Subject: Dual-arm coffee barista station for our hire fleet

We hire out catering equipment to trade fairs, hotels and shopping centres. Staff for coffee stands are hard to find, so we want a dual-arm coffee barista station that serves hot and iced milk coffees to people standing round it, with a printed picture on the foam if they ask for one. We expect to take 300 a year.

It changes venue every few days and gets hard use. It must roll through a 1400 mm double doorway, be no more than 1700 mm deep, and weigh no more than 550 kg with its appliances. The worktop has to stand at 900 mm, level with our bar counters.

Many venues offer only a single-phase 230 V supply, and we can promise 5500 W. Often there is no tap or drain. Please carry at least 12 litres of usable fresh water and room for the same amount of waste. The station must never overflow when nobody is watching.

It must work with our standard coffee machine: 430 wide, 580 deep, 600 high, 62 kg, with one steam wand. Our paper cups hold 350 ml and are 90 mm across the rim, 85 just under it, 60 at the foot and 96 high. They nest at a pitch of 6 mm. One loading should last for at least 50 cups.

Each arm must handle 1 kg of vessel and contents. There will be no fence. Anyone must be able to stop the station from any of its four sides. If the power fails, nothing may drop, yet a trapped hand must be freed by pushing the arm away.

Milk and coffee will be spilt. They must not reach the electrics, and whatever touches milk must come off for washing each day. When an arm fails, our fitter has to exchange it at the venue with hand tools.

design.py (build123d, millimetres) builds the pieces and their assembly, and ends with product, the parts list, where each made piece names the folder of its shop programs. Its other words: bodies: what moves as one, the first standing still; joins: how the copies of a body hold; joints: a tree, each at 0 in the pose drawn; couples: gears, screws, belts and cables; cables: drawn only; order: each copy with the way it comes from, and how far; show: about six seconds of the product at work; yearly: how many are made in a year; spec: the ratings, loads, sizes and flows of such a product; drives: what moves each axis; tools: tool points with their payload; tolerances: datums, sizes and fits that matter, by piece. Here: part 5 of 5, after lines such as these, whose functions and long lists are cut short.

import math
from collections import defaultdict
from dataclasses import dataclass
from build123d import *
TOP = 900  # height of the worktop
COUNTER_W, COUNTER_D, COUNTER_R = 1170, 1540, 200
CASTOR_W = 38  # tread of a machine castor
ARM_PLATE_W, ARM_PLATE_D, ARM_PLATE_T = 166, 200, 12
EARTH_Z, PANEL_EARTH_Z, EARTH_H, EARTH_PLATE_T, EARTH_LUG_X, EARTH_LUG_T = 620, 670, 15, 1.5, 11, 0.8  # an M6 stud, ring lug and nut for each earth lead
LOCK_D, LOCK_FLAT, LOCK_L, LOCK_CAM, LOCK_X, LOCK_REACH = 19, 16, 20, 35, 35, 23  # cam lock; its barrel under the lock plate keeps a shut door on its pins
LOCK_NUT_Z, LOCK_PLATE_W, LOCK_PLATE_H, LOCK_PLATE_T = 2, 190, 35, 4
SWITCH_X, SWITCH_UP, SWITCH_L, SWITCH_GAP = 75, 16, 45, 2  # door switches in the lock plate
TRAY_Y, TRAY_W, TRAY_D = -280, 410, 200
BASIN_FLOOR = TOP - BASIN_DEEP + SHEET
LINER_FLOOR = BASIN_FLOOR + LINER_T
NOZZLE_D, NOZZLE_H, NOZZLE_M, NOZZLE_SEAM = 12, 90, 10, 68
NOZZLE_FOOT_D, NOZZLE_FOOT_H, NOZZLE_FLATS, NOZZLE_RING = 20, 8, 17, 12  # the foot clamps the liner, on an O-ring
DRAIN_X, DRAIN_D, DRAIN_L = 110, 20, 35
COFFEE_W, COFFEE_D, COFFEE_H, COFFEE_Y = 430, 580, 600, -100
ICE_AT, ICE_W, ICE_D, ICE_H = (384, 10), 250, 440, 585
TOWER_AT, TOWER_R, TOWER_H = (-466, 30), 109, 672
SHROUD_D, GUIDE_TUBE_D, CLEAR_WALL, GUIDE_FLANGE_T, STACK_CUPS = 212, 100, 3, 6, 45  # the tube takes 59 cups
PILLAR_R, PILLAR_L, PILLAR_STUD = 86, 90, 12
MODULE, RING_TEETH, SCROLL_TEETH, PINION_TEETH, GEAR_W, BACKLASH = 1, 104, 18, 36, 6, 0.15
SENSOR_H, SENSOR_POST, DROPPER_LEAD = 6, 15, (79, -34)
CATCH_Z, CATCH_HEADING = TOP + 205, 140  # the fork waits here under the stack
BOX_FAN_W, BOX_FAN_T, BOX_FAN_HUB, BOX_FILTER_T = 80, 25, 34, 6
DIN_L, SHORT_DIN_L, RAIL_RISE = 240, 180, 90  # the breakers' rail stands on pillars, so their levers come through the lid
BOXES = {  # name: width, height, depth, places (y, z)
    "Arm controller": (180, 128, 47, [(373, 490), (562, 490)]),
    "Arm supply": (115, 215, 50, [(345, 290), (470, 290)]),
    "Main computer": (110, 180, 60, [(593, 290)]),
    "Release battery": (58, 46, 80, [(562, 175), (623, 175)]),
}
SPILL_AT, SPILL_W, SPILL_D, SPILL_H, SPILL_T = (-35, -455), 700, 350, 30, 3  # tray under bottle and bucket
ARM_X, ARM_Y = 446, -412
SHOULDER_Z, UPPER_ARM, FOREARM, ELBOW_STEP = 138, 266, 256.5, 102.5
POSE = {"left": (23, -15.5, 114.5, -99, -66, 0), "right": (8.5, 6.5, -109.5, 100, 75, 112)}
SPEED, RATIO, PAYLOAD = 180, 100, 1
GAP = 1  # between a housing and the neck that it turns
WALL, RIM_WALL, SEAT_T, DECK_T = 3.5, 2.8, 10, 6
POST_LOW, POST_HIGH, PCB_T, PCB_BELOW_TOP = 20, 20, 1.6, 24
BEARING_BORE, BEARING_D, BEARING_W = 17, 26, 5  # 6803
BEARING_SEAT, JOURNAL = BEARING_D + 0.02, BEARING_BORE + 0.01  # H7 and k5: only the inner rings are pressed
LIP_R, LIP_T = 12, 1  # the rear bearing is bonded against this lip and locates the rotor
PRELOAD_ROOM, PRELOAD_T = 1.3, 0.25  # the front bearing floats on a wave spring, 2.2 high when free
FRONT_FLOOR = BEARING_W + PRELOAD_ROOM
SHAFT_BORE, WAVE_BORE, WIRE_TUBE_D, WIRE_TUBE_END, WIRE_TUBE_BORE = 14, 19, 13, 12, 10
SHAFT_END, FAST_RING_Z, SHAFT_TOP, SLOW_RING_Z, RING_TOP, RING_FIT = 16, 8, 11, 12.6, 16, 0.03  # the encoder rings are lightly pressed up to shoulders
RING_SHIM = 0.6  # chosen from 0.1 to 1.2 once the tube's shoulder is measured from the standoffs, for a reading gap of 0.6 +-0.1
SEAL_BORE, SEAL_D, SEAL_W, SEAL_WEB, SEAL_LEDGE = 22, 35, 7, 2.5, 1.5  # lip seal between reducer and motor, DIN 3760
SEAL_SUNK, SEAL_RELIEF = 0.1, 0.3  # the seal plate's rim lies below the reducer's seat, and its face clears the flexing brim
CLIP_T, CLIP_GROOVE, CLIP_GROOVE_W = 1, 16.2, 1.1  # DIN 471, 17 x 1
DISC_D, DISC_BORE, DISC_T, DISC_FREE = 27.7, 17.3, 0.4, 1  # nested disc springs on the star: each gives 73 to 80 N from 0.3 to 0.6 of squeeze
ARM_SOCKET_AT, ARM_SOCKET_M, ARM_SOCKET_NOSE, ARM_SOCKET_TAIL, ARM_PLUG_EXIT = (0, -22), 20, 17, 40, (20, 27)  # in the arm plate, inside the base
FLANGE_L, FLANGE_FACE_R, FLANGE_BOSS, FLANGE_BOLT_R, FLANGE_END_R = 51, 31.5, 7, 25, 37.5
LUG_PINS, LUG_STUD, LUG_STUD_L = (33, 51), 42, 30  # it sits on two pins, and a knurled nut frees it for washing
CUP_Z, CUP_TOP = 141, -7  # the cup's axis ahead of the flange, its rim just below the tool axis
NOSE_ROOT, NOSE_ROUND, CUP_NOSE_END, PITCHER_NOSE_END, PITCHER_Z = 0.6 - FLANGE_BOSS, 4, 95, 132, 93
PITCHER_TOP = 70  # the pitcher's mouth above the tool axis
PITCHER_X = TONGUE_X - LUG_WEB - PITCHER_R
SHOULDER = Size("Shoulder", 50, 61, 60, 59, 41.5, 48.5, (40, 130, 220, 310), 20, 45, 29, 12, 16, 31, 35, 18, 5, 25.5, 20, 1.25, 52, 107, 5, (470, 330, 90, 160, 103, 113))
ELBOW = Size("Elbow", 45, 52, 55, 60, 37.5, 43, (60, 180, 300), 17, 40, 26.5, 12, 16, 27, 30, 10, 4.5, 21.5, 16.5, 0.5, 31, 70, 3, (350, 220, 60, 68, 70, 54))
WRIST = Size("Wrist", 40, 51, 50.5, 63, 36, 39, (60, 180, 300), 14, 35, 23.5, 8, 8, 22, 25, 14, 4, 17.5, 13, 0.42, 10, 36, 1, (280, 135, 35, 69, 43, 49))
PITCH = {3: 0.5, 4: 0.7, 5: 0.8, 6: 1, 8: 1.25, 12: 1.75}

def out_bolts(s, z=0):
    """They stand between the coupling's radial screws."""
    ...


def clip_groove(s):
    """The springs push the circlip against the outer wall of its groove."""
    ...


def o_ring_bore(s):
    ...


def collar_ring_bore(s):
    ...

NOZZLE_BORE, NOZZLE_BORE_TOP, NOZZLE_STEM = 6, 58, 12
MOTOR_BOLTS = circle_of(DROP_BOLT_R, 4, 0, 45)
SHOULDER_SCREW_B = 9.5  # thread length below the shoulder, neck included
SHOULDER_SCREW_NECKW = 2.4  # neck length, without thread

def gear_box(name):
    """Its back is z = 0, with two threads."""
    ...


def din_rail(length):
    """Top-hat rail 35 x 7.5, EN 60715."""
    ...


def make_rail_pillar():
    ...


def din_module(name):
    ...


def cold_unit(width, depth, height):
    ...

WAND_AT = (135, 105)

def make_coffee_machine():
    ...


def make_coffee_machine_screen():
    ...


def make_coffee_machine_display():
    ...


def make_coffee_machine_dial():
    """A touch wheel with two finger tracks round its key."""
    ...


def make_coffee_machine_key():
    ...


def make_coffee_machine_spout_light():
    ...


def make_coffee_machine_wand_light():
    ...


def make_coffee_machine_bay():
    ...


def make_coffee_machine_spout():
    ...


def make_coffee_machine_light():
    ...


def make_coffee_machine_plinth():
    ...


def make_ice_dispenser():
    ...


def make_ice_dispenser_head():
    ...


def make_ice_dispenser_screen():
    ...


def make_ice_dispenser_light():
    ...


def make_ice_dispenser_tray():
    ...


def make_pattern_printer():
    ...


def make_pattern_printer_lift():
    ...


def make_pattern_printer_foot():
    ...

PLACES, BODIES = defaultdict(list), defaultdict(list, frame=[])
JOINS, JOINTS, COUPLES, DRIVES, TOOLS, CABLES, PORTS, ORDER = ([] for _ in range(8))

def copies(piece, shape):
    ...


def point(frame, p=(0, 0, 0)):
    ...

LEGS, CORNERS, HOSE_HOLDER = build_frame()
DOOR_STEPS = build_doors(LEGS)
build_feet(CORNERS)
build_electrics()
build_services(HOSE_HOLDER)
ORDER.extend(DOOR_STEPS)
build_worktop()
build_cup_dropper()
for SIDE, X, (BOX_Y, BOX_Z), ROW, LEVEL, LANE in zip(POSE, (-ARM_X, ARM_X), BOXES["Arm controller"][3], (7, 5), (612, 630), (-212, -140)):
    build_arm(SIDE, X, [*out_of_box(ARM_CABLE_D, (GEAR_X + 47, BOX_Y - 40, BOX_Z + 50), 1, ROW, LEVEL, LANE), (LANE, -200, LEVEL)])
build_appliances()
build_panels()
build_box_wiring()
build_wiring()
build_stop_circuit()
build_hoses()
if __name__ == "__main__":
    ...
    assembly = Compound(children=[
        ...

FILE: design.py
        *copies("Arm controller", gear_box("Arm controller")),  # Arm controller
        *copies("Arm supply", gear_box("Arm supply")),  # Arm supply
        *copies("Main computer", gear_box("Main computer")),  # Main computer
        *copies("Release battery", gear_box("Release battery")),  # Release battery
        *copies("DIN rail", din_rail(DIN_L)),  # DIN rail
        *copies("Short DIN rail", din_rail(SHORT_DIN_L)),  # Short DIN rail
        *copies("Rail pillar", make_rail_pillar()),  # Rail pillar
        *copies("Mains breaker", din_module("Mains breaker")),  # Mains breaker
        *copies("Earth terminal", din_module("Earth terminal")),  # Earth terminal
        *copies("Branch breakers", din_module("Branch breakers")),  # Branch breakers
        *copies("Safety relay", din_module("Safety relay")),  # Safety relay
        *copies("Drive contactor", din_module("Drive contactor")),  # Drive contactor
        *copies("Appliance contactor", din_module("Appliance contactor")),  # Appliance contactor
        *copies("Control supply", din_module("Control supply")),  # Control supply
        *copies("Display supply", din_module("Display supply")),  # Display supply
        *copies("Service controller", din_module("Service controller")),  # Service controller
        *copies("Ice maker", cold_unit(357, 653, 690)),  # Ice maker
        *copies("Milk fridge", cold_unit(360, 450, 480)),  # Milk fridge
        *copies("Coffee machine", make_coffee_machine()),  # Coffee machine
        *copies("Coffee machine screen", make_coffee_machine_screen()),  # Coffee machine screen
        *copies("Coffee machine display", make_coffee_machine_display()),  # Coffee machine display
        *copies("Coffee machine dial", make_coffee_machine_dial()),  # Coffee machine dial
        *copies("Coffee machine key", make_coffee_machine_key()),  # Coffee machine key
        *copies("Coffee machine spout light", make_coffee_machine_spout_light()),  # Coffee machine spout light
        *copies("Coffee machine wand light", make_coffee_machine_wand_light()),  # Coffee machine wand light
        *copies("Coffee machine bay", make_coffee_machine_bay()),  # Coffee machine bay
        *copies("Coffee machine spout", make_coffee_machine_spout()),  # Coffee machine spout
        *copies("Coffee machine light", make_coffee_machine_light()),  # Coffee machine light
        *copies("Coffee machine plinth", make_coffee_machine_plinth()),  # Coffee machine plinth
        *copies("Ice dispenser", make_ice_dispenser()),  # Ice dispenser
        *copies("Ice dispenser head", make_ice_dispenser_head()),  # Ice dispenser head
        *copies("Ice dispenser screen", make_ice_dispenser_screen()),  # Ice dispenser screen
        *copies("Ice dispenser light", make_ice_dispenser_light()),  # Ice dispenser light
        *copies("Ice dispenser tray", make_ice_dispenser_tray()),  # Ice dispenser tray
        *copies("Pattern printer", make_pattern_printer()),  # Pattern printer
        *copies("Pattern printer lift", make_pattern_printer_lift()),  # Pattern printer lift
        *copies("Pattern printer foot", make_pattern_printer_foot()),  # Pattern printer foot
    ])

ALUMINIUM, CASTING, STAINLESS, MILD_STEEL = "aluminium 6061-T6", "aluminium A356", "stainless steel 304", "mild steel S235"
SPONGE, SPUN_ALUMINIUM = "foam", "aluminium 3003-H14"
ARM_PAINT, ARM_PLASTIC, ARM_RUBBER = "#8b8886 paint", "#8b8886 plastic", "#868381 plastic"
BRUSHED, POLISHED, FRAME_PAINT, PANEL_PAINT, STAND_PAINT = "stainless steel", "polished stainless steel", "dark grey paint", "#77787c paint", "#3d3a40 paint"
# The star slips at 0.1 x spring force x 17.9 mm x 101: 66, 40 and 13 N m at the least, against 45, 22 and 5.6 of weight and payload, and under each reducer's peak.
BRAKE = "pin brake solenoid 24 V 3 W, spring applied, holding up to 1.2 N m at the star"
HINGE = "weld-on lift-off hinge, barrel 12 x 60, for doors to 30 kg"
CASTOR = f"swivel machine castor with M12 stem, 50 x {CASTOR_W} nylon, 250 kg"
STOP = "emergency stop button 22 mm, 40 mm head, twist release, 2 NC"
LOCK = "cam lock 19 x 20, cam 35, 2 keys, keyed alike"
DISPLAY = "pill-shaped touch display and code scanner with light rim, 12 V 8 W"
DROP_MOTOR = "planetary gear motor 28 mm, 24 V 6 W with encoder, 30 rpm, 0.6 N m"
COFFEE = "automatic coffee machine 430 x 580 x 600, 230 V, with thermostat, thermal fuse and a quick coupling on its milk inlet"
ICE_DISPENSER = "ice and water dispenser with touch screen, 230 V 60 W, with ice level switch set to 1.5 kg"
PRINTER = "latte pattern printer 230 V 60 W"


def made(folder, material, finish, **more):
    return {"folder": folder, "material": material, "finish": finish, **more}


def unit(name, material, finish, grams, **more):
    return {"bought": name, "material": material, "finish": finish, "grams": grams, **more}


LARGE_WASHER = unit("large washer ISO 7093, 4.3 x 12 x 1", "zinc steel", "zinc steel", 0.8)
# The rear bearing runs on its own grease in the dry motor room; the front one keeps the reducer's grease out of the hollow shaft.
ROTOR_BEARING = {"bought": "BEARING 6803-2RZ, 17 x 26 x 5, ball bearing sealed on both sides, greased for life", "material": "steel", "finish": "bright steel"}


def thread(male, d, start, end, pitch=None):
    return {"male": male, "d": d, "pitch": pitch or PITCH[d], "from": start, "to": end}


def reducer_part(s, k):
    name = f"strain wave reducer, high-torque hat type, size {s.frame}, {RATIO} to 1, {s.rated} N m, with crossed roller bearing {2 * s.gear_r}"
    threads = {"threads": [thread(False, 3, point(p), point(p, (0, 0, 8))) for p in out_bolts(s)]} if k == 1 else {}
    return unit(name, "alloy steel", ("grey steel", "bright steel", "ground steel")[k], s.grams[k], **threads)


def motor_part(s, k):
    name = f"frameless torque motor {2 * s.stator_r} x {s.stack}, bore {2 * s.hub_r:g}, {s.motor} N m, 24 V winding"
    return unit(name, *(("laminated silicon steel", "steel"), ("copper, potted", "copper"), ("steel ring with neodymium magnets", "nickel"))[k], s.grams[3 + k])


def sunk_screw(length, finish, grams):
    return unit(f"countersunk Torx screw ISO 14581 M3 x {length}, 8.8", "bolt steel 23MnB4", finish, grams, threads=[thread(True, 3, (0, 0, -1.65), (0, 0, -length))])


def standoff_part(length, grams):
    return unit(f"brass hexagon spacer M3, {length} long, with stud", "brass", "brass", grams,
                threads=[thread(True, 3, (0, 0, 0), (0, 0, -6)), thread(False, 3, (0, 0, length), (0, 0, length - 8))])


def joint_tolerances(s):
    """The lengths that set the bearings' and the seal plate's room, the brake's squeeze and the encoders' gaps; the encoder rings' H7 bores are always tight on their seats."""
    held = lambda datum, *features: {"general": "ISO 2768-mK", "datums": [datum], "features": list(features)}
    face = lambda r, z: {"at": [r, 0, z], "place": 0.05}
    ring_seat = lambda bore, z: {"at": [(bore + RING_FIT) / 2, 0, z + 1.5], "size": "js7"}
    bearing_seat = lambda z: {"at": [0, BEARING_SEAT / 2, z], "size": [-0.02, 0]}  # 26 H7
    fast, slow, wall = s.deck + FAST_RING_Z, s.deck + SLOW_RING_Z - RING_SHIM, (CLIP_GROOVE + JOURNAL) / 4
    ledge = s.stator_r + SEAL_LEDGE / 2
    return {f"{s.name} housing": held([-s.stator_r - 4, 0, s.seat], face(ledge, s.seat + SEAL_WEB), face(LIP_R + 0.5, s.deck - LIP_T), face(LIP_R + 3, s.deck), bearing_seat(s.deck - DECK_T / 2)),
            f"{s.name} seal plate": held([ledge, 0, SEAL_WEB], face(ledge, SEAL_SUNK), face(s.spline_r - 1, SEAL_RELIEF)),
            f"{s.name} output flange": held([s.spline_r - 0.5, 0, GAP], face(BEARING_BORE / 2, GAP - FRONT_FLOOR), bearing_seat(GAP - BEARING_W / 2)),
            f"{s.name} rotor shaft": held([JOURNAL / 2 + 0.6, 0, s.deck - DECK_T], face(JOURNAL / 2 + 0.3, -s.out), face((SHAFT_END + JOURNAL) / 4, fast), ring_seat(SHAFT_END, fast),
                                          *[{"at": [wall, 0, z], "place": 0.03} for z in clip_groove(s)]),
            f"{s.name} cable tube": held([(WIRE_TUBE_END + WIRE_TUBE_D) / 4, 0, -s.out - FRONT_FLOOR], face((WIRE_TUBE_END + WIRE_TUBE_D) / 4, slow), ring_seat(WIRE_TUBE_END, slow))}


def box_threads(name):
    return [thread(False, 4, (0, y, 0), (0, y, 8)) for y in (15 - BOXES[name][1] / 2, BOXES[name][1] / 2 - 15)]


def reach(side, x, y, rim, heading, over=False):
    """The joint angles that bring the cup's or the pitcher's mouth to a point, upright or turned over."""
    hand, ahead, aside, above = (1, CUP_Z, 0, CUP_TOP) if side == "left" else (-1, PITCHER_Z, -PITCHER_X, PITCHER_TOP)
    turn = -1 if over else 1
    wrist = (Pos(x + hand * ARM_X, y - ARM_Y) * Rot(0, 0, heading) * Pos(-WRIST.out - GAP - FLANGE_L - ahead, -turn * aside)).position
    offset = SHOULDER.port + SHOULDER.out + GAP
    out, up = hand * math.sqrt(wrist.length ** 2 - offset ** 2), rim - turn * above + WRIST.out + GAP + WRIST.port - TOP - SHOULDER_Z
    elbow = hand * math.acos((out ** 2 + up ** 2 - UPPER_ARM ** 2 - FOREARM ** 2) / (2 * UPPER_ARM * FOREARM))
    shoulder = math.atan2(out, up) - math.atan2(FOREARM * math.sin(elbow), UPPER_ARM + FOREARM * math.cos(elbow))
    base, shoulder, elbow = map(math.degrees, (math.atan2(wrist.Y, wrist.X) - math.atan2(offset, out), shoulder, elbow))
    return base, shoulder, elbow, -shoulder - elbow, heading - 90 - base, 180 * over


WAND, SPOUT, CHUTE = (WAND_AT[0], COFFEE_Y + WAND_AT[1]), (0, COFFEE_Y + 80), (ICE_AT[0] - 30, ICE_AT[1] - 54)

TAUGHT = {  # joint angles from the upright arm
    "left": {"waiting": POSE["left"], "round the corner": reach("left", -200, -135, CATCH_Z, 75), "before the tower": reach("left", -335, -80, CATCH_Z, CATCH_HEADING - 10),
             "under the stack": reach("left", *TOWER_AT, CATCH_Z, CATCH_HEADING), "at the spout": (22, 16, 81, -97, -72, 0),
             "drawn back": (-12, -21, 133, -112, -48, 0), "over the grate": (-45, 4, 122, -126, -25, 0), "serving": (-66, 21, 113, -134, -34, 0)},
    "right": {"waiting": POSE["right"], "before the spout": reach("right", 40, -150, 1160, 110), "taking milk": reach("right", *SPOUT, 1160, 100),
              "before the wand": (16, 22, -131, 109, 4, 0), "under the wand": reach("right", WAND[0] - 10, WAND[1] - 20, 1155, 90), "frothing": reach("right", WAND[0] - 10, WAND[1] - 20, 1250, 90),
              "over the cup": (-5, 7, -106, 99, 93, 0), "pouring": (11, 12, -109, 97, 77, 90), "taking ice": reach("right", *CHUTE, 1200, 100),
              "over the nozzle": reach("right", 0, TRAY_Y, TOP + 90, 175, True), "rinsing": reach("right", 0, TRAY_Y, TOP + 8, 175, True)}}  # the rinse valve opens only in this pose, with the jets 21 inside the pitcher


def both_arms(*names):
    return {f"{side} J{k + 1}": round(a - b, 2) for side, name in zip(POSE, names) for k, (a, b) in enumerate(zip(TAUGHT[side][name], POSE[side]))}


product = {
    "name": "Dual-arm coffee barista station",
    "yearly": 300,
    "pieces": {
        "Shoulder housing": made("shoulder_housing", CASTING, ARM_PAINT),
        "Shoulder cap": made("shoulder_cap", "ABS", ARM_PLASTIC),
        "Shoulder cap gasket": made("shoulder_cap_gasket", SPONGE, "dark grey rubber"),
        "Shoulder seal plate": made("shoulder_seal_plate", ALUMINIUM, "aluminium"),
        "Shoulder output flange": made("shoulder_output_flange", ALUMINIUM, "aluminium"),
        "Shoulder rotor shaft": made("shoulder_rotor_shaft", "alloy steel 42CrMo4", "blackened steel"),
        "Shoulder cable tube": made("shoulder_cable_tube", ALUMINIUM, "aluminium"),
        "Shoulder drive board": made("shoulder_drive_board", "FR4", "green plastic"),
        "Shoulder seam band": made("shoulder_seam_band", "rubber EPDM", ARM_RUBBER),
        "Shoulder flexspline": reducer_part(SHOULDER, 0),
        "Shoulder circular spline": reducer_part(SHOULDER, 1),
        "Shoulder wave generator": reducer_part(SHOULDER, 2),
        "Shoulder stator": motor_part(SHOULDER, 0),
        "Shoulder windings": motor_part(SHOULDER, 1),
        "Shoulder magnet rotor": motor_part(SHOULDER, 2),
        "Shoulder O-ring": {"bought": f"ORING {o_ring_bore(SHOULDER)}x1"},
        "Shoulder output O-ring": {"bought": f"ORING {collar_ring_bore(SHOULDER)}x1"},
        "Elbow housing": made("elbow_housing", CASTING, ARM_PAINT),
        "Elbow cap": made("elbow_cap", "ABS", ARM_PLASTIC),
        "Elbow cap gasket": made("elbow_cap_gasket", SPONGE, "dark grey rubber"),
        "Elbow seal plate": made("elbow_seal_plate", ALUMINIUM, "aluminium"),
        "Elbow output flange": made("elbow_output_flange", ALUMINIUM, "aluminium"),
        "Elbow rotor shaft": made("elbow_rotor_shaft", "alloy steel 42CrMo4", "blackened steel"),
        "Elbow cable tube": made("elbow_cable_tube", ALUMINIUM, "aluminium"),
        "Elbow drive board": made("elbow_drive_board", "FR4", "green plastic"),
        "Elbow seam band": made("elbow_seam_band", "rubber EPDM", ARM_RUBBER),
        "Elbow flexspline": reducer_part(ELBOW, 0),
        "Elbow circular spline": reducer_part(ELBOW, 1),
        "Elbow wave generator": reducer_part(ELBOW, 2),
        "Elbow stator": motor_part(ELBOW, 0),
        "Elbow windings": motor_part(ELBOW, 1),
        "Elbow magnet rotor": motor_part(ELBOW, 2),
        "Elbow O-ring": {"bought": f"ORING {o_ring_bore(ELBOW)}x1"},
        "Elbow output O-ring": {"bought": f"ORING {collar_ring_bore(ELBOW)}x1"},
        "Wrist housing": made("wrist_housing", CASTING, ARM_PAINT),
        "Wrist cap": made("wrist_cap", "ABS", ARM_PLASTIC),
        "Wrist cap gasket": made("wrist_cap_gasket", SPONGE, "dark grey rubber"),
        "Wrist seal plate": made("wrist_seal_plate", ALUMINIUM, "aluminium"),
        "Wrist output flange": made("wrist_output_flange", ALUMINIUM, "aluminium"),
        "Wrist rotor shaft": made("wrist_rotor_shaft", "alloy steel 42CrMo4", "blackened steel"),
        "Wrist cable tube": made("wrist_cable_tube", ALUMINIUM, "aluminium"),
        "Wrist drive board": made("wrist_drive_board", "FR4", "green plastic"),
        "Wrist seam band": made("wrist_seam_band", "rubber EPDM", ARM_RUBBER),
        "Wrist flexspline": reducer_part(WRIST, 0),
        "Wrist circular spline": reducer_part(WRIST, 1),
        "Wrist wave generator": reducer_part(WRIST, 2),
        "Wrist stator": motor_part(WRIST, 0),
        "Wrist windings": motor_part(WRIST, 1),
        "Wrist magnet rotor": motor_part(WRIST, 2),
        "Wrist O-ring": {"bought": f"ORING {o_ring_bore(WRIST)}x1"},
        "Wrist output O-ring": {"bought": f"ORING {collar_ring_bore(WRIST)}x1"},
        "Tube guide": made("tube_guide", "acetal (POM)", "black plastic"),
        "Lead grip": made("lead_grip", "rubber EPDM", "black rubber"),
        "Lead grommet": made("lead_grommet", "rubber EPDM", "black rubber"),
        "Shaft seal": unit("rotary shaft seal 22 x 35 x 7, type A, nbr", "rubber", "black rubber", 9),
        "Brake star": made("brake_star", "steel C45", "blackened steel"),
        "Star spacer": made("star_spacer", "steel C45", "blackened steel"),
        "Brake spring": unit(f"disc spring for ball bearings {DISC_D} x {DISC_BORE} x {DISC_T}, free height {DISC_FREE}, 80 N", "spring steel", "blackened spring steel", 1.15, flexible=True),
        "Brake shim": unit("shim ring DIN 988, 17 x 24, hardened, chosen from 0.1 to 0.6", "spring steel", "bright steel", 0.5),
        "Rotor bearing inner ring": ROTOR_BEARING,
        "Rotor bearing outer ring": ROTOR_BEARING,
        "Bearing spring": unit(f"wave spring washer 21 x 25.5 x {PRELOAD_T}, three waves, free height 2.2, 21 N at {PRELOAD_ROOM}", "spring steel", "bright steel", 0.35, flexible=True),
        "Circlip": unit("shaft circlip DIN 471 17 x 1, groove 16.2 x 1.1", "spring steel", "blackened spring steel", 0.8, flexible=True),
        "Brake solenoid": unit(BRAKE, "steel", "zinc steel", 11),
        "Brake pin": unit(BRAKE, "steel", "bright steel", 1),
        "Motor encoder ring": unit("magnetic encoder ring 34, bore 16 H7, incremental, 16384 steps", "steel", "dark grey plastic", 20),
        "Output encoder ring": unit("magnetic encoder ring 24, bore 12 H7, absolute 18 bit", "steel", "dark grey plastic", 7),
        "Encoder shim": unit("shim ring DIN 988, 12 x 18, chosen from 0.1 to 1.2", "spring steel", "bright steel", 0.65),
        "Encoder reader": unit("two-track magnetic encoder reader, safety-rated, 3.3 V, SPI", "glass-epoxy", "black plastic", 1),
        "Board standoff": standoff_part(POST_LOW, 4.4),
        "Cap standoff": standoff_part(POST_HIGH, 4.4),
        "Reducer screw, thread lock": {"bought": "ISO4762 M3x25"},
        "Cap screw M3x12, thread lock": {"bought": "ISO4762 M3x12"},
        "Cap screw M3x8, thread lock": {"bought": "ISO4762 M3x8"},
        "Cover screw": {"bought": "ISO7380 M3x8"},
        "Coupling screw, thread lock": sunk_screw(10, "zinc steel", 0.55),
        "Flush cap screw": sunk_screw(8, ARM_PAINT, 0.46),
        "Bearing O-ring": {"bought": f"ORING {BEARING_D}x1"},
        "Forearm pin": {"bought": "ISO2338 4x10"},
        "Base screw, thread lock": {"bought": "ISO4762 M8x20"},
        "Tool screw, thread lock": {"bought": "ISO4762 M4x16"},
        "Cap screw M4x16": {"bought": "ISO4762 M4x16"},
        "Cap screw M4x40": {"bought": "ISO4762 M4x40"},
        "Panel screw M4x8": {"bought": "ISO7380 M4x8"},
        "Tower screw": {"bought": "ISO7380 M4x35"},
        "Sensor screw, thread lock": {"bought": "ISO7380 M3x10"},
        "Worktop screw": {"bought": "WOOD 5x55"},
        "Arm base": made("arm_base", ALUMINIUM, ARM_PAINT),
        "Base skirt": made("base_skirt", "ABS", ARM_PLASTIC),
        "Upper arm tube": made("upper_arm_tube", ALUMINIUM, ARM_PAINT),
        "Elbow bend": made("elbow_bend", CASTING, ARM_PAINT),
        "Forearm tube": made("forearm_tube", ALUMINIUM, ARM_PAINT),
        "Tool flange": made("tool_flange", ALUMINIUM, ARM_PAINT),
        "Tool board": made("tool_board", "FR4", "green plastic"),
        "Tool clamp": made("tool_clamp", ALUMINIUM, ARM_PAINT),
        "Pitcher clamp": made("pitcher_clamp", ALUMINIUM, ARM_PAINT),
        "Cup nose": made("cup_nose", "ABS", ARM_PLASTIC),
        "Pitcher nose": made("pitcher_nose", "ABS", ARM_PLASTIC),
        "Fork tang": made("fork_tang", STAINLESS, BRUSHED),
        "Cup fork": made("cup_fork", STAINLESS, BRUSHED),
        "Pitcher lug": made("pitcher_lug", STAINLESS, BRUSHED),
        "Pitcher pin": {"bought": "ISO2338 4x10", "material": STAINLESS, "finish": BRUSHED},
        "Pitcher stud, thread lock": {"bought": f"ROD M5x{LUG_STUD_L}", "material": STAINLESS, "finish": BRUSHED},
        "Pitcher nut": {"bought": "DIN466 M5", "material": STAINLESS, "finish": BRUSHED},
        "Flange pin": {"bought": "ISO2338 4x10"},
        "Release button": unit("push button M8 x 1 with status light, 24 V", "stainless steel", BRUSHED, 4, threads=[thread(True, 8, (0, 0, 0), (0, 0, -12), 1)]),
        "Tool socket": unit("circular connector M8, 4 poles, with dust cap", "brass", ARM_PLASTIC, 7, threads=[thread(True, 8, (0, 0, 0), (0, 0, -12), 1)]),
        "Arm socket": unit("circular panel socket M17, keyed, two power contacts 20 A and two signal contacts, M20 x 1.5", "brass", "nickel", 55,
                           threads=[thread(True, ARM_SOCKET_M, (0, 0, -ARM_PLATE_T), (0, 0, 0), 1.5), thread(True, ARM_SOCKET_NOSE, (0, 0, 0), (0, 0, 12), 1)]),
        "Arm plug": unit("angled circular plug M17, keyed, two power contacts 20 A and two signal contacts", "zinc die-cast", "nickel", 50, threads=[thread(False, ARM_SOCKET_NOSE, (0, 0, 2), (0, 0, 12), 1)]),
        "Pitcher": unit("milk pitcher 600 ml without handle", STAINLESS, "chrome", 245),
        "Dark cup": unit("paper cup 90, 350 ml", "card", "#3a2622 paint", 12, prop=True),
        "Served cup": unit("paper cup 90, 350 ml", "card", "white paint", 12, prop=True),
        "Cup stack": unit(f"stack of {STACK_CUPS} paper cups 90", "card", "#4a3836 paint", 12 * STACK_CUPS, prop=True),
        "Leg": made("leg", MILD_STEEL, FRAME_PAINT),
        "Low side rail": made("low_side_rail", MILD_STEEL, FRAME_PAINT),
        "Top side rail": made("top_side_rail", MILD_STEEL, FRAME_PAINT),
        "Cross rail": made("cross_rail", MILD_STEEL, FRAME_PAINT),
        "Door rail": made("door_rail", MILD_STEEL, FRAME_PAINT),
        "Arm bearer": made("arm_bearer", MILD_STEEL, FRAME_PAINT),
        "Drain post": made("drain_post", MILD_STEEL, FRAME_PAINT),
        "Hose plate": made("hose_plate", MILD_STEEL, FRAME_PAINT),
        "Arm plate": made("arm_plate", MILD_STEEL, FRAME_PAINT),
        "Corner plate": made("corner_plate", MILD_STEEL, FRAME_PAINT),
        "Floor plate": made("floor_plate", MILD_STEEL, FRAME_PAINT),
        "Electrical panel": made("electrical_panel", MILD_STEEL, FRAME_PAINT),
        "Box roof": made("box_roof", MILD_STEEL, FRAME_PAINT),
        "Lid bar": made("lid_bar", MILD_STEEL, FRAME_PAINT),
        "Box lid": made("box_lid", "steel DC01", PANEL_PAINT),
        "Cable entry plate": unit("cable entry plate with 40 sealing membranes, IP65", "PA6", "grey plastic", 130),
        "Box fan": unit(f"axial fan {BOX_FAN_W} x {BOX_FAN_W} x {BOX_FAN_T}, 24 V 2.4 W, 64 m3/h", "PBT", "black plastic", 85),
        "Box filter": unit(f"finger guard with filter mat, {BOX_FAN_W} mm", "ABS", "black plastic", 20),
        "Left panel": made("left_panel", "steel DC01", PANEL_PAINT),
        "Right panel": made("right_panel", "steel DC01", PANEL_PAINT),
        "Door": made("door", "steel DC01", PANEL_PAINT),
        "Stop door": made("stop_door", "steel DC01", PANEL_PAINT),
        "Lock plate": made("lock_plate", MILD_STEEL, FRAME_PAINT),
        "Lock barrel": unit(LOCK, "zinc die-cast", "chrome", 20.8, threads=[thread(True, LOCK_D, (0, 0, 0), (0, 0, -LOCK_L), 1)]),
        "Lock plug": unit(LOCK, "zinc die-cast, with a zinc steel cam", "zinc steel", 25.5),
        "Lock nut": unit(LOCK, "zinc steel", "zinc steel", 3.2, threads=[thread(False, LOCK_D, (0, 0, -LOCK_NUT_Z), (0, 0, -LOCK_NUT_Z - 3), 1)]),
        "Door switch": unit("inductive safety switch M12 x 1, 24 V, two channels, range 4", "brass", "nickel", 28, threads=[thread(True, 12, (0, 0, 0), (0, 0, -SWITCH_L), 1)]),
        "Switch nut": unit("lock nut M12 x 1", "brass", "nickel", 4, threads=[thread(False, 12, (0, 0, 0), (0, 0, 4), 1)]),
        "Filter fan": unit("filter fan 230 V 65 W, 550 m3/h, for a cut-out of 292, with finger guard and thermal protection", "ABS", "grey plastic", 3200),
        "Hinge pin half": unit(HINGE, MILD_STEEL, PANEL_PAINT, 32),
        "Hinge socket half": unit(HINGE, MILD_STEEL, PANEL_PAINT, 19),
        "Door magnet": unit("pot magnet 16 with M4 stud, 4 kg", "steel", "zinc steel", 22, threads=[thread(True, 4, (0, 0, 0), (0, 0, -8))]),
        "Earth stud": unit("earth stud M6 x 12 on a weld plate 28 x 20", MILD_STEEL, "copper", 9.2, threads=[thread(True, 6, (0, 0, EARTH_PLATE_T), (0, 0, EARTH_PLATE_T + 12))]),
        "Earth lug": unit("crimped ring lug M6, bent 90 degrees, 2.5 to 6 mm2", "copper", "tin", 2.5),
        "Earth nut": unit("serrated flange nut M6, class 8, zinc plated, DIN 6923", "steel", "zinc steel", 3.3, threads=[thread(False, 6, (0, 0, 0), (0, 0, 6))]),
        "Rail nut": {"bought": "ISO4032 M4"},
        "Tower washer": LARGE_WASHER,
        "Levelling foot": unit("steel levelling foot M12, 60 across, for 500 kg", "zinc steel", "zinc steel", 110, threads=[thread(True, 12, (0, 0, 28), (0, 0, 108))]),
        "Foot nut": {"bought": "ISO4032 M12"},
        "Castor fork": unit(CASTOR, "zinc steel", "zinc steel", 280, threads=[thread(True, 12, (0, 0, 0), (0, 0, 15))]),
        "Castor wheel": unit(CASTOR, "PA6", "black plastic", 85),
        "Stop button": unit(STOP, "PA6", "red plastic", 56, threads=[thread(True, 22, (0, 0, -0.5), (0, 0, -13), 1.5)]),
        "Stop button nut": unit("panel nut M22 x 1.5", "PA6", "grey plastic", 3, threads=[thread(False, 22, (0, 0, 0), (0, 0, 6), 1.5)]),
        "Reset button": unit("push button 22 mm, momentary, flush, 1 NO", "PA6", "blue plastic", 32, threads=[thread(True, 22, (0, 0, -0.5), (0, 0, -13), 1.5)]),
        "Main switch": unit("main switch 230 V 32 A, two poles and earth terminal, for a 22 mm hole, with extension shaft", "PA6", "grey plastic", 225, threads=[thread(True, 22, (0, 0, 0.5), (0, 0, 12), 1.5)]),
        "Main switch handle": unit("lockable door-coupling handle for a main switch, M22 x 1.5", "PA6", "red plastic", 50, threads=[thread(True, 22, (0, 0, -0.5), (0, 0, -13), 1.5)]),
        "Mains gland": unit("cable gland M25 x 1.5", "PA6", "black plastic", 18, threads=[thread(True, 25, (0, 0, 0), (0, 0, -12), 1.5)]),
        "Gland nut": unit("lock nut M25 x 1.5", "PA6", "black plastic", 3, threads=[thread(False, 25, (0, 0, 0), (0, 0, 6), 1.5)]),
        "Worktop": made("worktop", "acrylic", "#2c2829 plastic"),
        "Worktop board": made("worktop_board", "plywood", "#2c2829 paint"),
        "Service collar": made("service_collar", STAINLESS, BRUSHED),
        "Display": unit(DISPLAY, "glass", "#0c0c10 plastic", 900),
        "Display rim": unit(DISPLAY, "acrylic", "white plastic", 4),
        "Basin rim": made("basin_rim", STAINLESS, POLISHED),
        "Basin": made("basin", STAINLESS, BRUSHED),
        "Basin end": made("basin_end", STAINLESS, BRUSHED),
        "Basin liner": made("basin_liner", "ABS", "black plastic"),
        "Grate": made("grate", STAINLESS, POLISHED),
        "Drain spigot": made("drain_spigot", STAINLESS, BRUSHED),
        "Rinse nozzle": made("rinse_nozzle", STAINLESS, BRUSHED, threads=[thread(True, NOZZLE_M, (0, 0, -2), (0, 0, -NOZZLE_STEM), 1)]),
        "Nozzle O-ring": {"bought": f"ORING {NOZZLE_RING}x1"},
        "Hose connector": unit("weld-on socket, female M10 x 1, with push-in cartridge for 8 mm hose, fitted after welding", STAINLESS, BRUSHED, 26, threads=[thread(False, NOZZLE_M, (0, 0, 0), (0, 0, -NOZZLE_STEM), 1)]),
        "Water pump": unit("diaphragm water pump 24 V 40 W, 4 bar, with pressure switch", "PP", "black plastic", 800),
        "Rinse valve": unit("solenoid valve 24 V 5 W, food grade, 8 mm push-in", "PP", "white plastic", 160),
        "Water manifold": unit("manifold, food grade, one inlet and four outlets, 8 mm push-in", "PP", "white plastic", 60),
        "Water bottle": unit("water bottle 18.9 l", "PET", "#9cc4e4 plastic", 750),
        "Suction lance": unit("suction lance for a 5 gallon bottle, food grade, with foot valve and float switch 24 V", "PP", "white plastic", 110),
        "Waste bucket": unit("waste bucket 22 l", "PP", "grey plastic", 950),
        "Spill tray": unit(f"spill tray {SPILL_W} x {SPILL_D} x {SPILL_H}", "PP", "grey plastic", 820),
        "Leak probe": unit("water leak probe 24 V, PNP, with two electrodes", "ABS", "black plastic", 40),
        "Level sensor": unit("ultrasonic level sensor M12 x 1, 24 V, 25 to 400 mm", "brass", "nickel", 25, threads=[thread(True, 12, (0, 0, 0), (0, 0, -SWITCH_L), 1)]),
        "Hose bush": unit("rubber grommet for a 32 mm hole, bore 26", "rubber EPDM", "black rubber", 3),
        "Tower plate": made("tower_plate", MILD_STEEL, STAND_PAINT),
        "Tower stand": made("tower_stand", "steel DC01", STAND_PAINT),
        "Tower niche": made("tower_niche", "steel DC01", STAND_PAINT),
        "Tower floor": made("tower_floor", MILD_STEEL, STAND_PAINT),
        "Dropper housing": made("dropper_housing", SPUN_ALUMINIUM, "#222024 paint"),
        "Tower lid": made("tower_lid", SPUN_ALUMINIUM, "#26262e paint"),
        "Tower shroud": made("tower_shroud", "acrylic", "clear"),
        "Guide tube": made("guide_tube", "acrylic", "clear"),
        "Guide flange": made("guide_flange", "acrylic", "black plastic"),
        "Dropper base": made("dropper_base", ALUMINIUM, "aluminium"),
        "Ring gear": made("ring_gear", "acetal (POM)", "black plastic"),
        "Dropper pinion": made("dropper_pinion", ALUMINIUM, "aluminium"),
        "Cup scroll": made("cup_scroll", "PA12", "white plastic"),
        "Scroll screw, thread lock": unit("shoulder screw 6 x 30, M5, ISO 7379, 12.9", "alloy steel 12.9", "blackened steel", 10.4, threads=[thread(True, 5, (0, 0, -SHOULDER_SCREW_NECKW), (0, 0, -SHOULDER_SCREW_B))]),
        "Dropper motor": unit(DROP_MOTOR, "steel", "zinc steel", 175, threads=[thread(False, 3, point(p), point(p, (0, 0, -6))) for p in MOTOR_BOLTS]),
        "Dropper motor shaft": unit(DROP_MOTOR, "steel", "ground steel", 8),
        "Pinion set screw, thread lock": {"bought": "ISO4026 M4x6"},
        "Dropper pillar": unit(f"steel hexagon spacer M4, {PILLAR_L} long, with stud", "zinc steel", "zinc steel", 39,
                               threads=[thread(True, 4, (0, 0, 0), (0, 0, -PILLAR_STUD)), thread(False, 4, (0, 0, PILLAR_L), (0, 0, PILLAR_L - PILLAR_STUD))]),
        "Dropper screw": {"bought": "ISO7380 M4x16"},
        "Dropper sensor": unit("photoelectric sensor 24 V, PNP, laser spot, background suppression, 2 to 30 mm", "PBT", "black plastic", 3),
        "Tower shelf": made("tower_shelf", MILD_STEEL, STAND_PAINT),
        "Cable bush": unit("rubber grommet for a 16 mm hole, bore 12", "rubber EPDM", "black rubber", 1),
        "Sensor spacer": standoff_part(SENSOR_POST, 3.3),
        "Arm controller": unit("robot arm controller 24 V, CAN and Ethernet, two-channel stop input, safety-rated limits on speed and torque, battery input, brake chopper 26 V with resistor 3.3 ohm 50 W", "aluminium", "dark grey paint", 1100, threads=box_threads("Arm controller")),
        "Arm supply": unit("enclosed power supply 230 V to 24 V, 11.67 A, 280 W", "aluminium", "aluminium", 950, threads=box_threads("Arm supply")),
        "Main computer": unit("fanless industrial computer 230 V, Ethernet and serial ports", "aluminium", "black paint", 1400, threads=box_threads("Main computer")),
        "Release battery": unit("lithium battery module 20 Wh, regulated output 24 V 1 A, charged at 24 V 0.5 A", "ABS", "black plastic", 300, threads=box_threads("Release battery")),
        "DIN rail": unit(f"DIN rail 35 x 7.5 x {DIN_L}", "zinc steel", "zinc steel", 85),
        "Short DIN rail": unit(f"DIN rail 35 x 7.5 x {SHORT_DIN_L}", "zinc steel", "zinc steel", 63),
        "Rail pillar": unit(f"spacer pillar 16 x {RAIL_RISE}, tapped M4 at both ends", "aluminium", "aluminium", 48, threads=[thread(False, 4, (0, 0, a), (0, 0, b)) for a, b in ((0, 12), (RAIL_RISE, RAIL_RISE - 12))]),
        "Mains breaker": unit("residual current breaker with overload, 230 V 32 A 30 mA, DIN rail clip", "PA6", "white plastic", 220),
        "Earth terminal": unit("earth terminal block, twelve ways, 6 mm2, DIN rail clip", "PA6", "green plastic", 90),
        "Branch breakers": unit("six miniature circuit breakers on a busbar, 230 V, one of 20 A and five of 6 A, DIN rail clip", "PA6", "white plastic", 690),
        "Safety relay": unit("configurable safety relay 24 V: two-channel inputs for stop buttons and door switches, manual reset, contactor feedback, instant and delayed outputs, DIN rail clip", "PA6", "yellow plastic", 340),
        "Drive contactor": unit("contactor 230 V 25 A, two poles, with mirror contact, coil 24 V, DIN rail clip", "PA6", "grey plastic", 330),
        "Appliance contactor": unit("contactor 230 V 25 A, four poles, with mirror contact, coil 24 V, DIN rail clip", "PA6", "grey plastic", 290),
        "Control supply": unit("power supply 230 V to 24 V, 1.5 A, 36 W, DIN rail clip", "PC", "dark grey plastic", 120),
        "Display supply": unit("power supply 230 V to 12 V, 1.25 A, 15 W, DIN rail clip", "PC", "dark grey plastic", 78),
        "Service controller": unit("DC motor controller with two-channel stop input, encoder input, eight sensor inputs, two relays and 24 V 5 A supply, DIN rail clip", "PA6", "green plastic", 430),
        "Ice maker": unit("ice maker 60 kg a day, 230 V 450 W, with thermostat, stop input and bin switch set to 1 kg", STAINLESS, BRUSHED, 58200),
        "Milk fridge": unit("milk fridge 230 V 90 W, with thermostat and quick coupling for a 6 mm hose", "steel", "black paint", 22000),
        "Coffee machine": unit(COFFEE, STAINLESS, BRUSHED, 57000),
        "Coffee machine screen": unit(COFFEE, "glass", "#14141c plastic", 500),
        "Coffee machine display": unit(COFFEE, "glass", "#46547e plastic", 28),
        "Coffee machine dial": unit(COFFEE, "glass", "#b4b4c0 plastic", 10),
        "Coffee machine key": unit(COFFEE, "glass", "#cfcfd6 plastic", 1),
        "Coffee machine spout light": unit(COFFEE, "acrylic", "#ffb488 plastic", 1),
        "Coffee machine wand light": unit(COFFEE, "acrylic", "#ffb488 plastic", 1),
        "Coffee machine bay": unit(COFFEE, "ABS", "#0e0c0e plastic", 700),
        "Coffee machine spout": unit(COFFEE, "zinc", "chrome", 500),
        "Coffee machine light": unit(COFFEE, "acrylic", "#ffb488 plastic", 15),
        "Coffee machine plinth": unit(COFFEE, "ABS", "black plastic", 3270),
        "Ice dispenser": unit(ICE_DISPENSER, STAINLESS, BRUSHED, 11000),
        "Ice dispenser head": unit(ICE_DISPENSER, "ABS", "#1c1e2a plastic", 1800),
        "Ice dispenser screen": unit(ICE_DISPENSER, "glass", "#141828 plastic", 130),
        "Ice dispenser light": unit(ICE_DISPENSER, "acrylic", "#7c5cb4 plastic", 13),
        "Ice dispenser tray": unit(ICE_DISPENSER, "ABS", "black plastic", 1500),
        "Pattern printer": unit(PRINTER, "ABS", "#dcdae2 plastic", 9200),
        "Pattern printer lift": unit(PRINTER, "ABS", "dark grey plastic", 300),
        "Pattern printer foot": unit(PRINTER, "ABS", "black plastic", 500),
    },
    "bodies": dict(BODIES),
    "joins": JOINS,
    "joints": JOINTS,
    "couples": COUPLES,
    "drives": DRIVES,
    "tools": TOOLS,
    "tolerances": {piece: bands for s in (SHOULDER, ELBOW, WRIST) for piece, bands in joint_tolerances(s).items()},
    # Rail 230 V, 25 A: mains gland -> main switch -> residual current breaker -> branch breakers -> cold appliances, printer, fan, main computer, control supply, display supply;
    # through the appliance contactor to the coffee machine; through both drive contactors, in series, to the arm supplies and the service controller.
    # Earth: earth terminal -> frame, box lid, tower and each three-core cord; frame -> each door and side panel (green-yellow leads, each bolted to a stud of its own).
    # Rail 24 V, 1.5 A, never switched: control supply -> safety relay -> four door switches and three contactor coils (0.9 A); the service controller's logic and sensors (0.35 A); and the box fan (0.1 A).
    # Rail 12 V, 1.25 A, never switched: display supply -> display, 0.67 A (red cable).
    # Rails 24 V, 11.67 A, one to each arm: arm supply -> arm controller -> grey cable -> arm socket and plug -> red and black leads -> drive boards J1 to J6 in a chain -> tool board.
    # The arm controller holds the sum to 11 A by slowing the move, so a joint gives its peak torque up to half speed. Its brake chopper takes what the motors feed back.
    # Release batteries, one to each arm: the arm controller charges its battery with 0.5 A of the 0.67 A that the arm leaves free, and feeds the drive boards from it when the supply has gone.
    # Rail 24 V, 5 A: service controller, behind the drive contactors -> dropper motor (0.4 A), pump and rinse valve (black cables).
    # Its inputs: the dropper's encoder and two sensors, float switch, level sensor and two leak probes (black cables).
    # It runs the pump only while the bottle holds water, the bucket under 18 l and both probes are dry; otherwise the main computer takes no orders and calls the staff.
    # Each joint: its drive board feeds the motor (three leads, in three colours) and the brake solenoid (two yellow leads); the encoder reader is soldered under it.
    # The blue CAN pair runs beside the power leads; release button and tool socket plug into the tool board (grey leads).
    # The main computer has a grey data cable to each controller, to the display, and to each appliance on the worktop.
    # Stop buttons and door switches -> safety relay (yellow, two channels) -> both arm controllers and the service controller, which brake at once; half a second later both drive contactors open and the brake pins drop.
    # A stop button also opens the appliance contactor at once, which ends steam and hot water. The reset button arms the relay again, but not while a mirror contact shows a welded contactor.
    "cables": CABLES,
    "order": ORDER,
    "show": [
        {"move": both_arms("round the corner", "before the spout"), "seconds": 0.5},
        {"move": both_arms("before the tower", "taking milk"), "seconds": 0.3},
        {"move": both_arms("under the stack", "taking milk"), "seconds": 0.3},
        {"move": {**both_arms("under the stack", "before the spout"), "cup drop": 360 * SCROLL_TEETH / PINION_TEETH}, "seconds": 1},
        {"move": both_arms("before the tower", "under the wand"), "seconds": 0.3},
        {"move": both_arms("round the corner", "frothing"), "seconds": 0.4},
        {"move": both_arms("drawn back", "under the wand"), "seconds": 0.4},
        {"move": both_arms("drawn back", "before the wand"), "seconds": 0.3},
        {"move": both_arms("at the spout", "before the wand"), "seconds": 0.4},
        {"move": both_arms("at the spout", "taking ice"), "seconds": 0.4},
        {"move": both_arms("drawn back", "over the cup"), "seconds": 0.3},
        {"move": both_arms("over the grate", "over the cup"), "seconds": 0.3},
        {"move": both_arms("over the grate", "pouring"), "seconds": 0.5},
        {"move": both_arms("over the grate", "over the cup"), "seconds": 0.5},
        {"move": both_arms("serving", "over the nozzle"), "seconds": 0.4},
        {"move": both_arms("serving", "rinsing"), "seconds": 0.3},
        {"move": both_arms("serving", "over the nozzle"), "seconds": 0.3},
        {"move": both_arms("over the grate", "before the wand"), "seconds": 0.5},
        {"move": both_arms("drawn back", "before the wand"), "seconds": 0.3},
        {"move": both_arms("waiting", "waiting"), "seconds": 0.4},
    ],
    "spec": {"size": [COUNTER_W, COUNTER_D, None], "grams": 450000, "volts": 230, "watts": 5500,
             "flows": [{"of": "water", "bar": 4, "in": [0, TRAY_Y, LINER_FLOOR - NOZZLE_STEM + 2], "out": [0, TRAY_Y, LINER_FLOOR + NOZZLE_H - 1], "bore": 2.5},
                       {"of": "water", "bar": 0, "in": [DRAIN_X - 60, TRAY_Y, BASIN_FLOOR + 15], "out": [DRAIN_X, TRAY_Y, BASIN_FLOOR - DRAIN_L], "bore": 11}]},
}
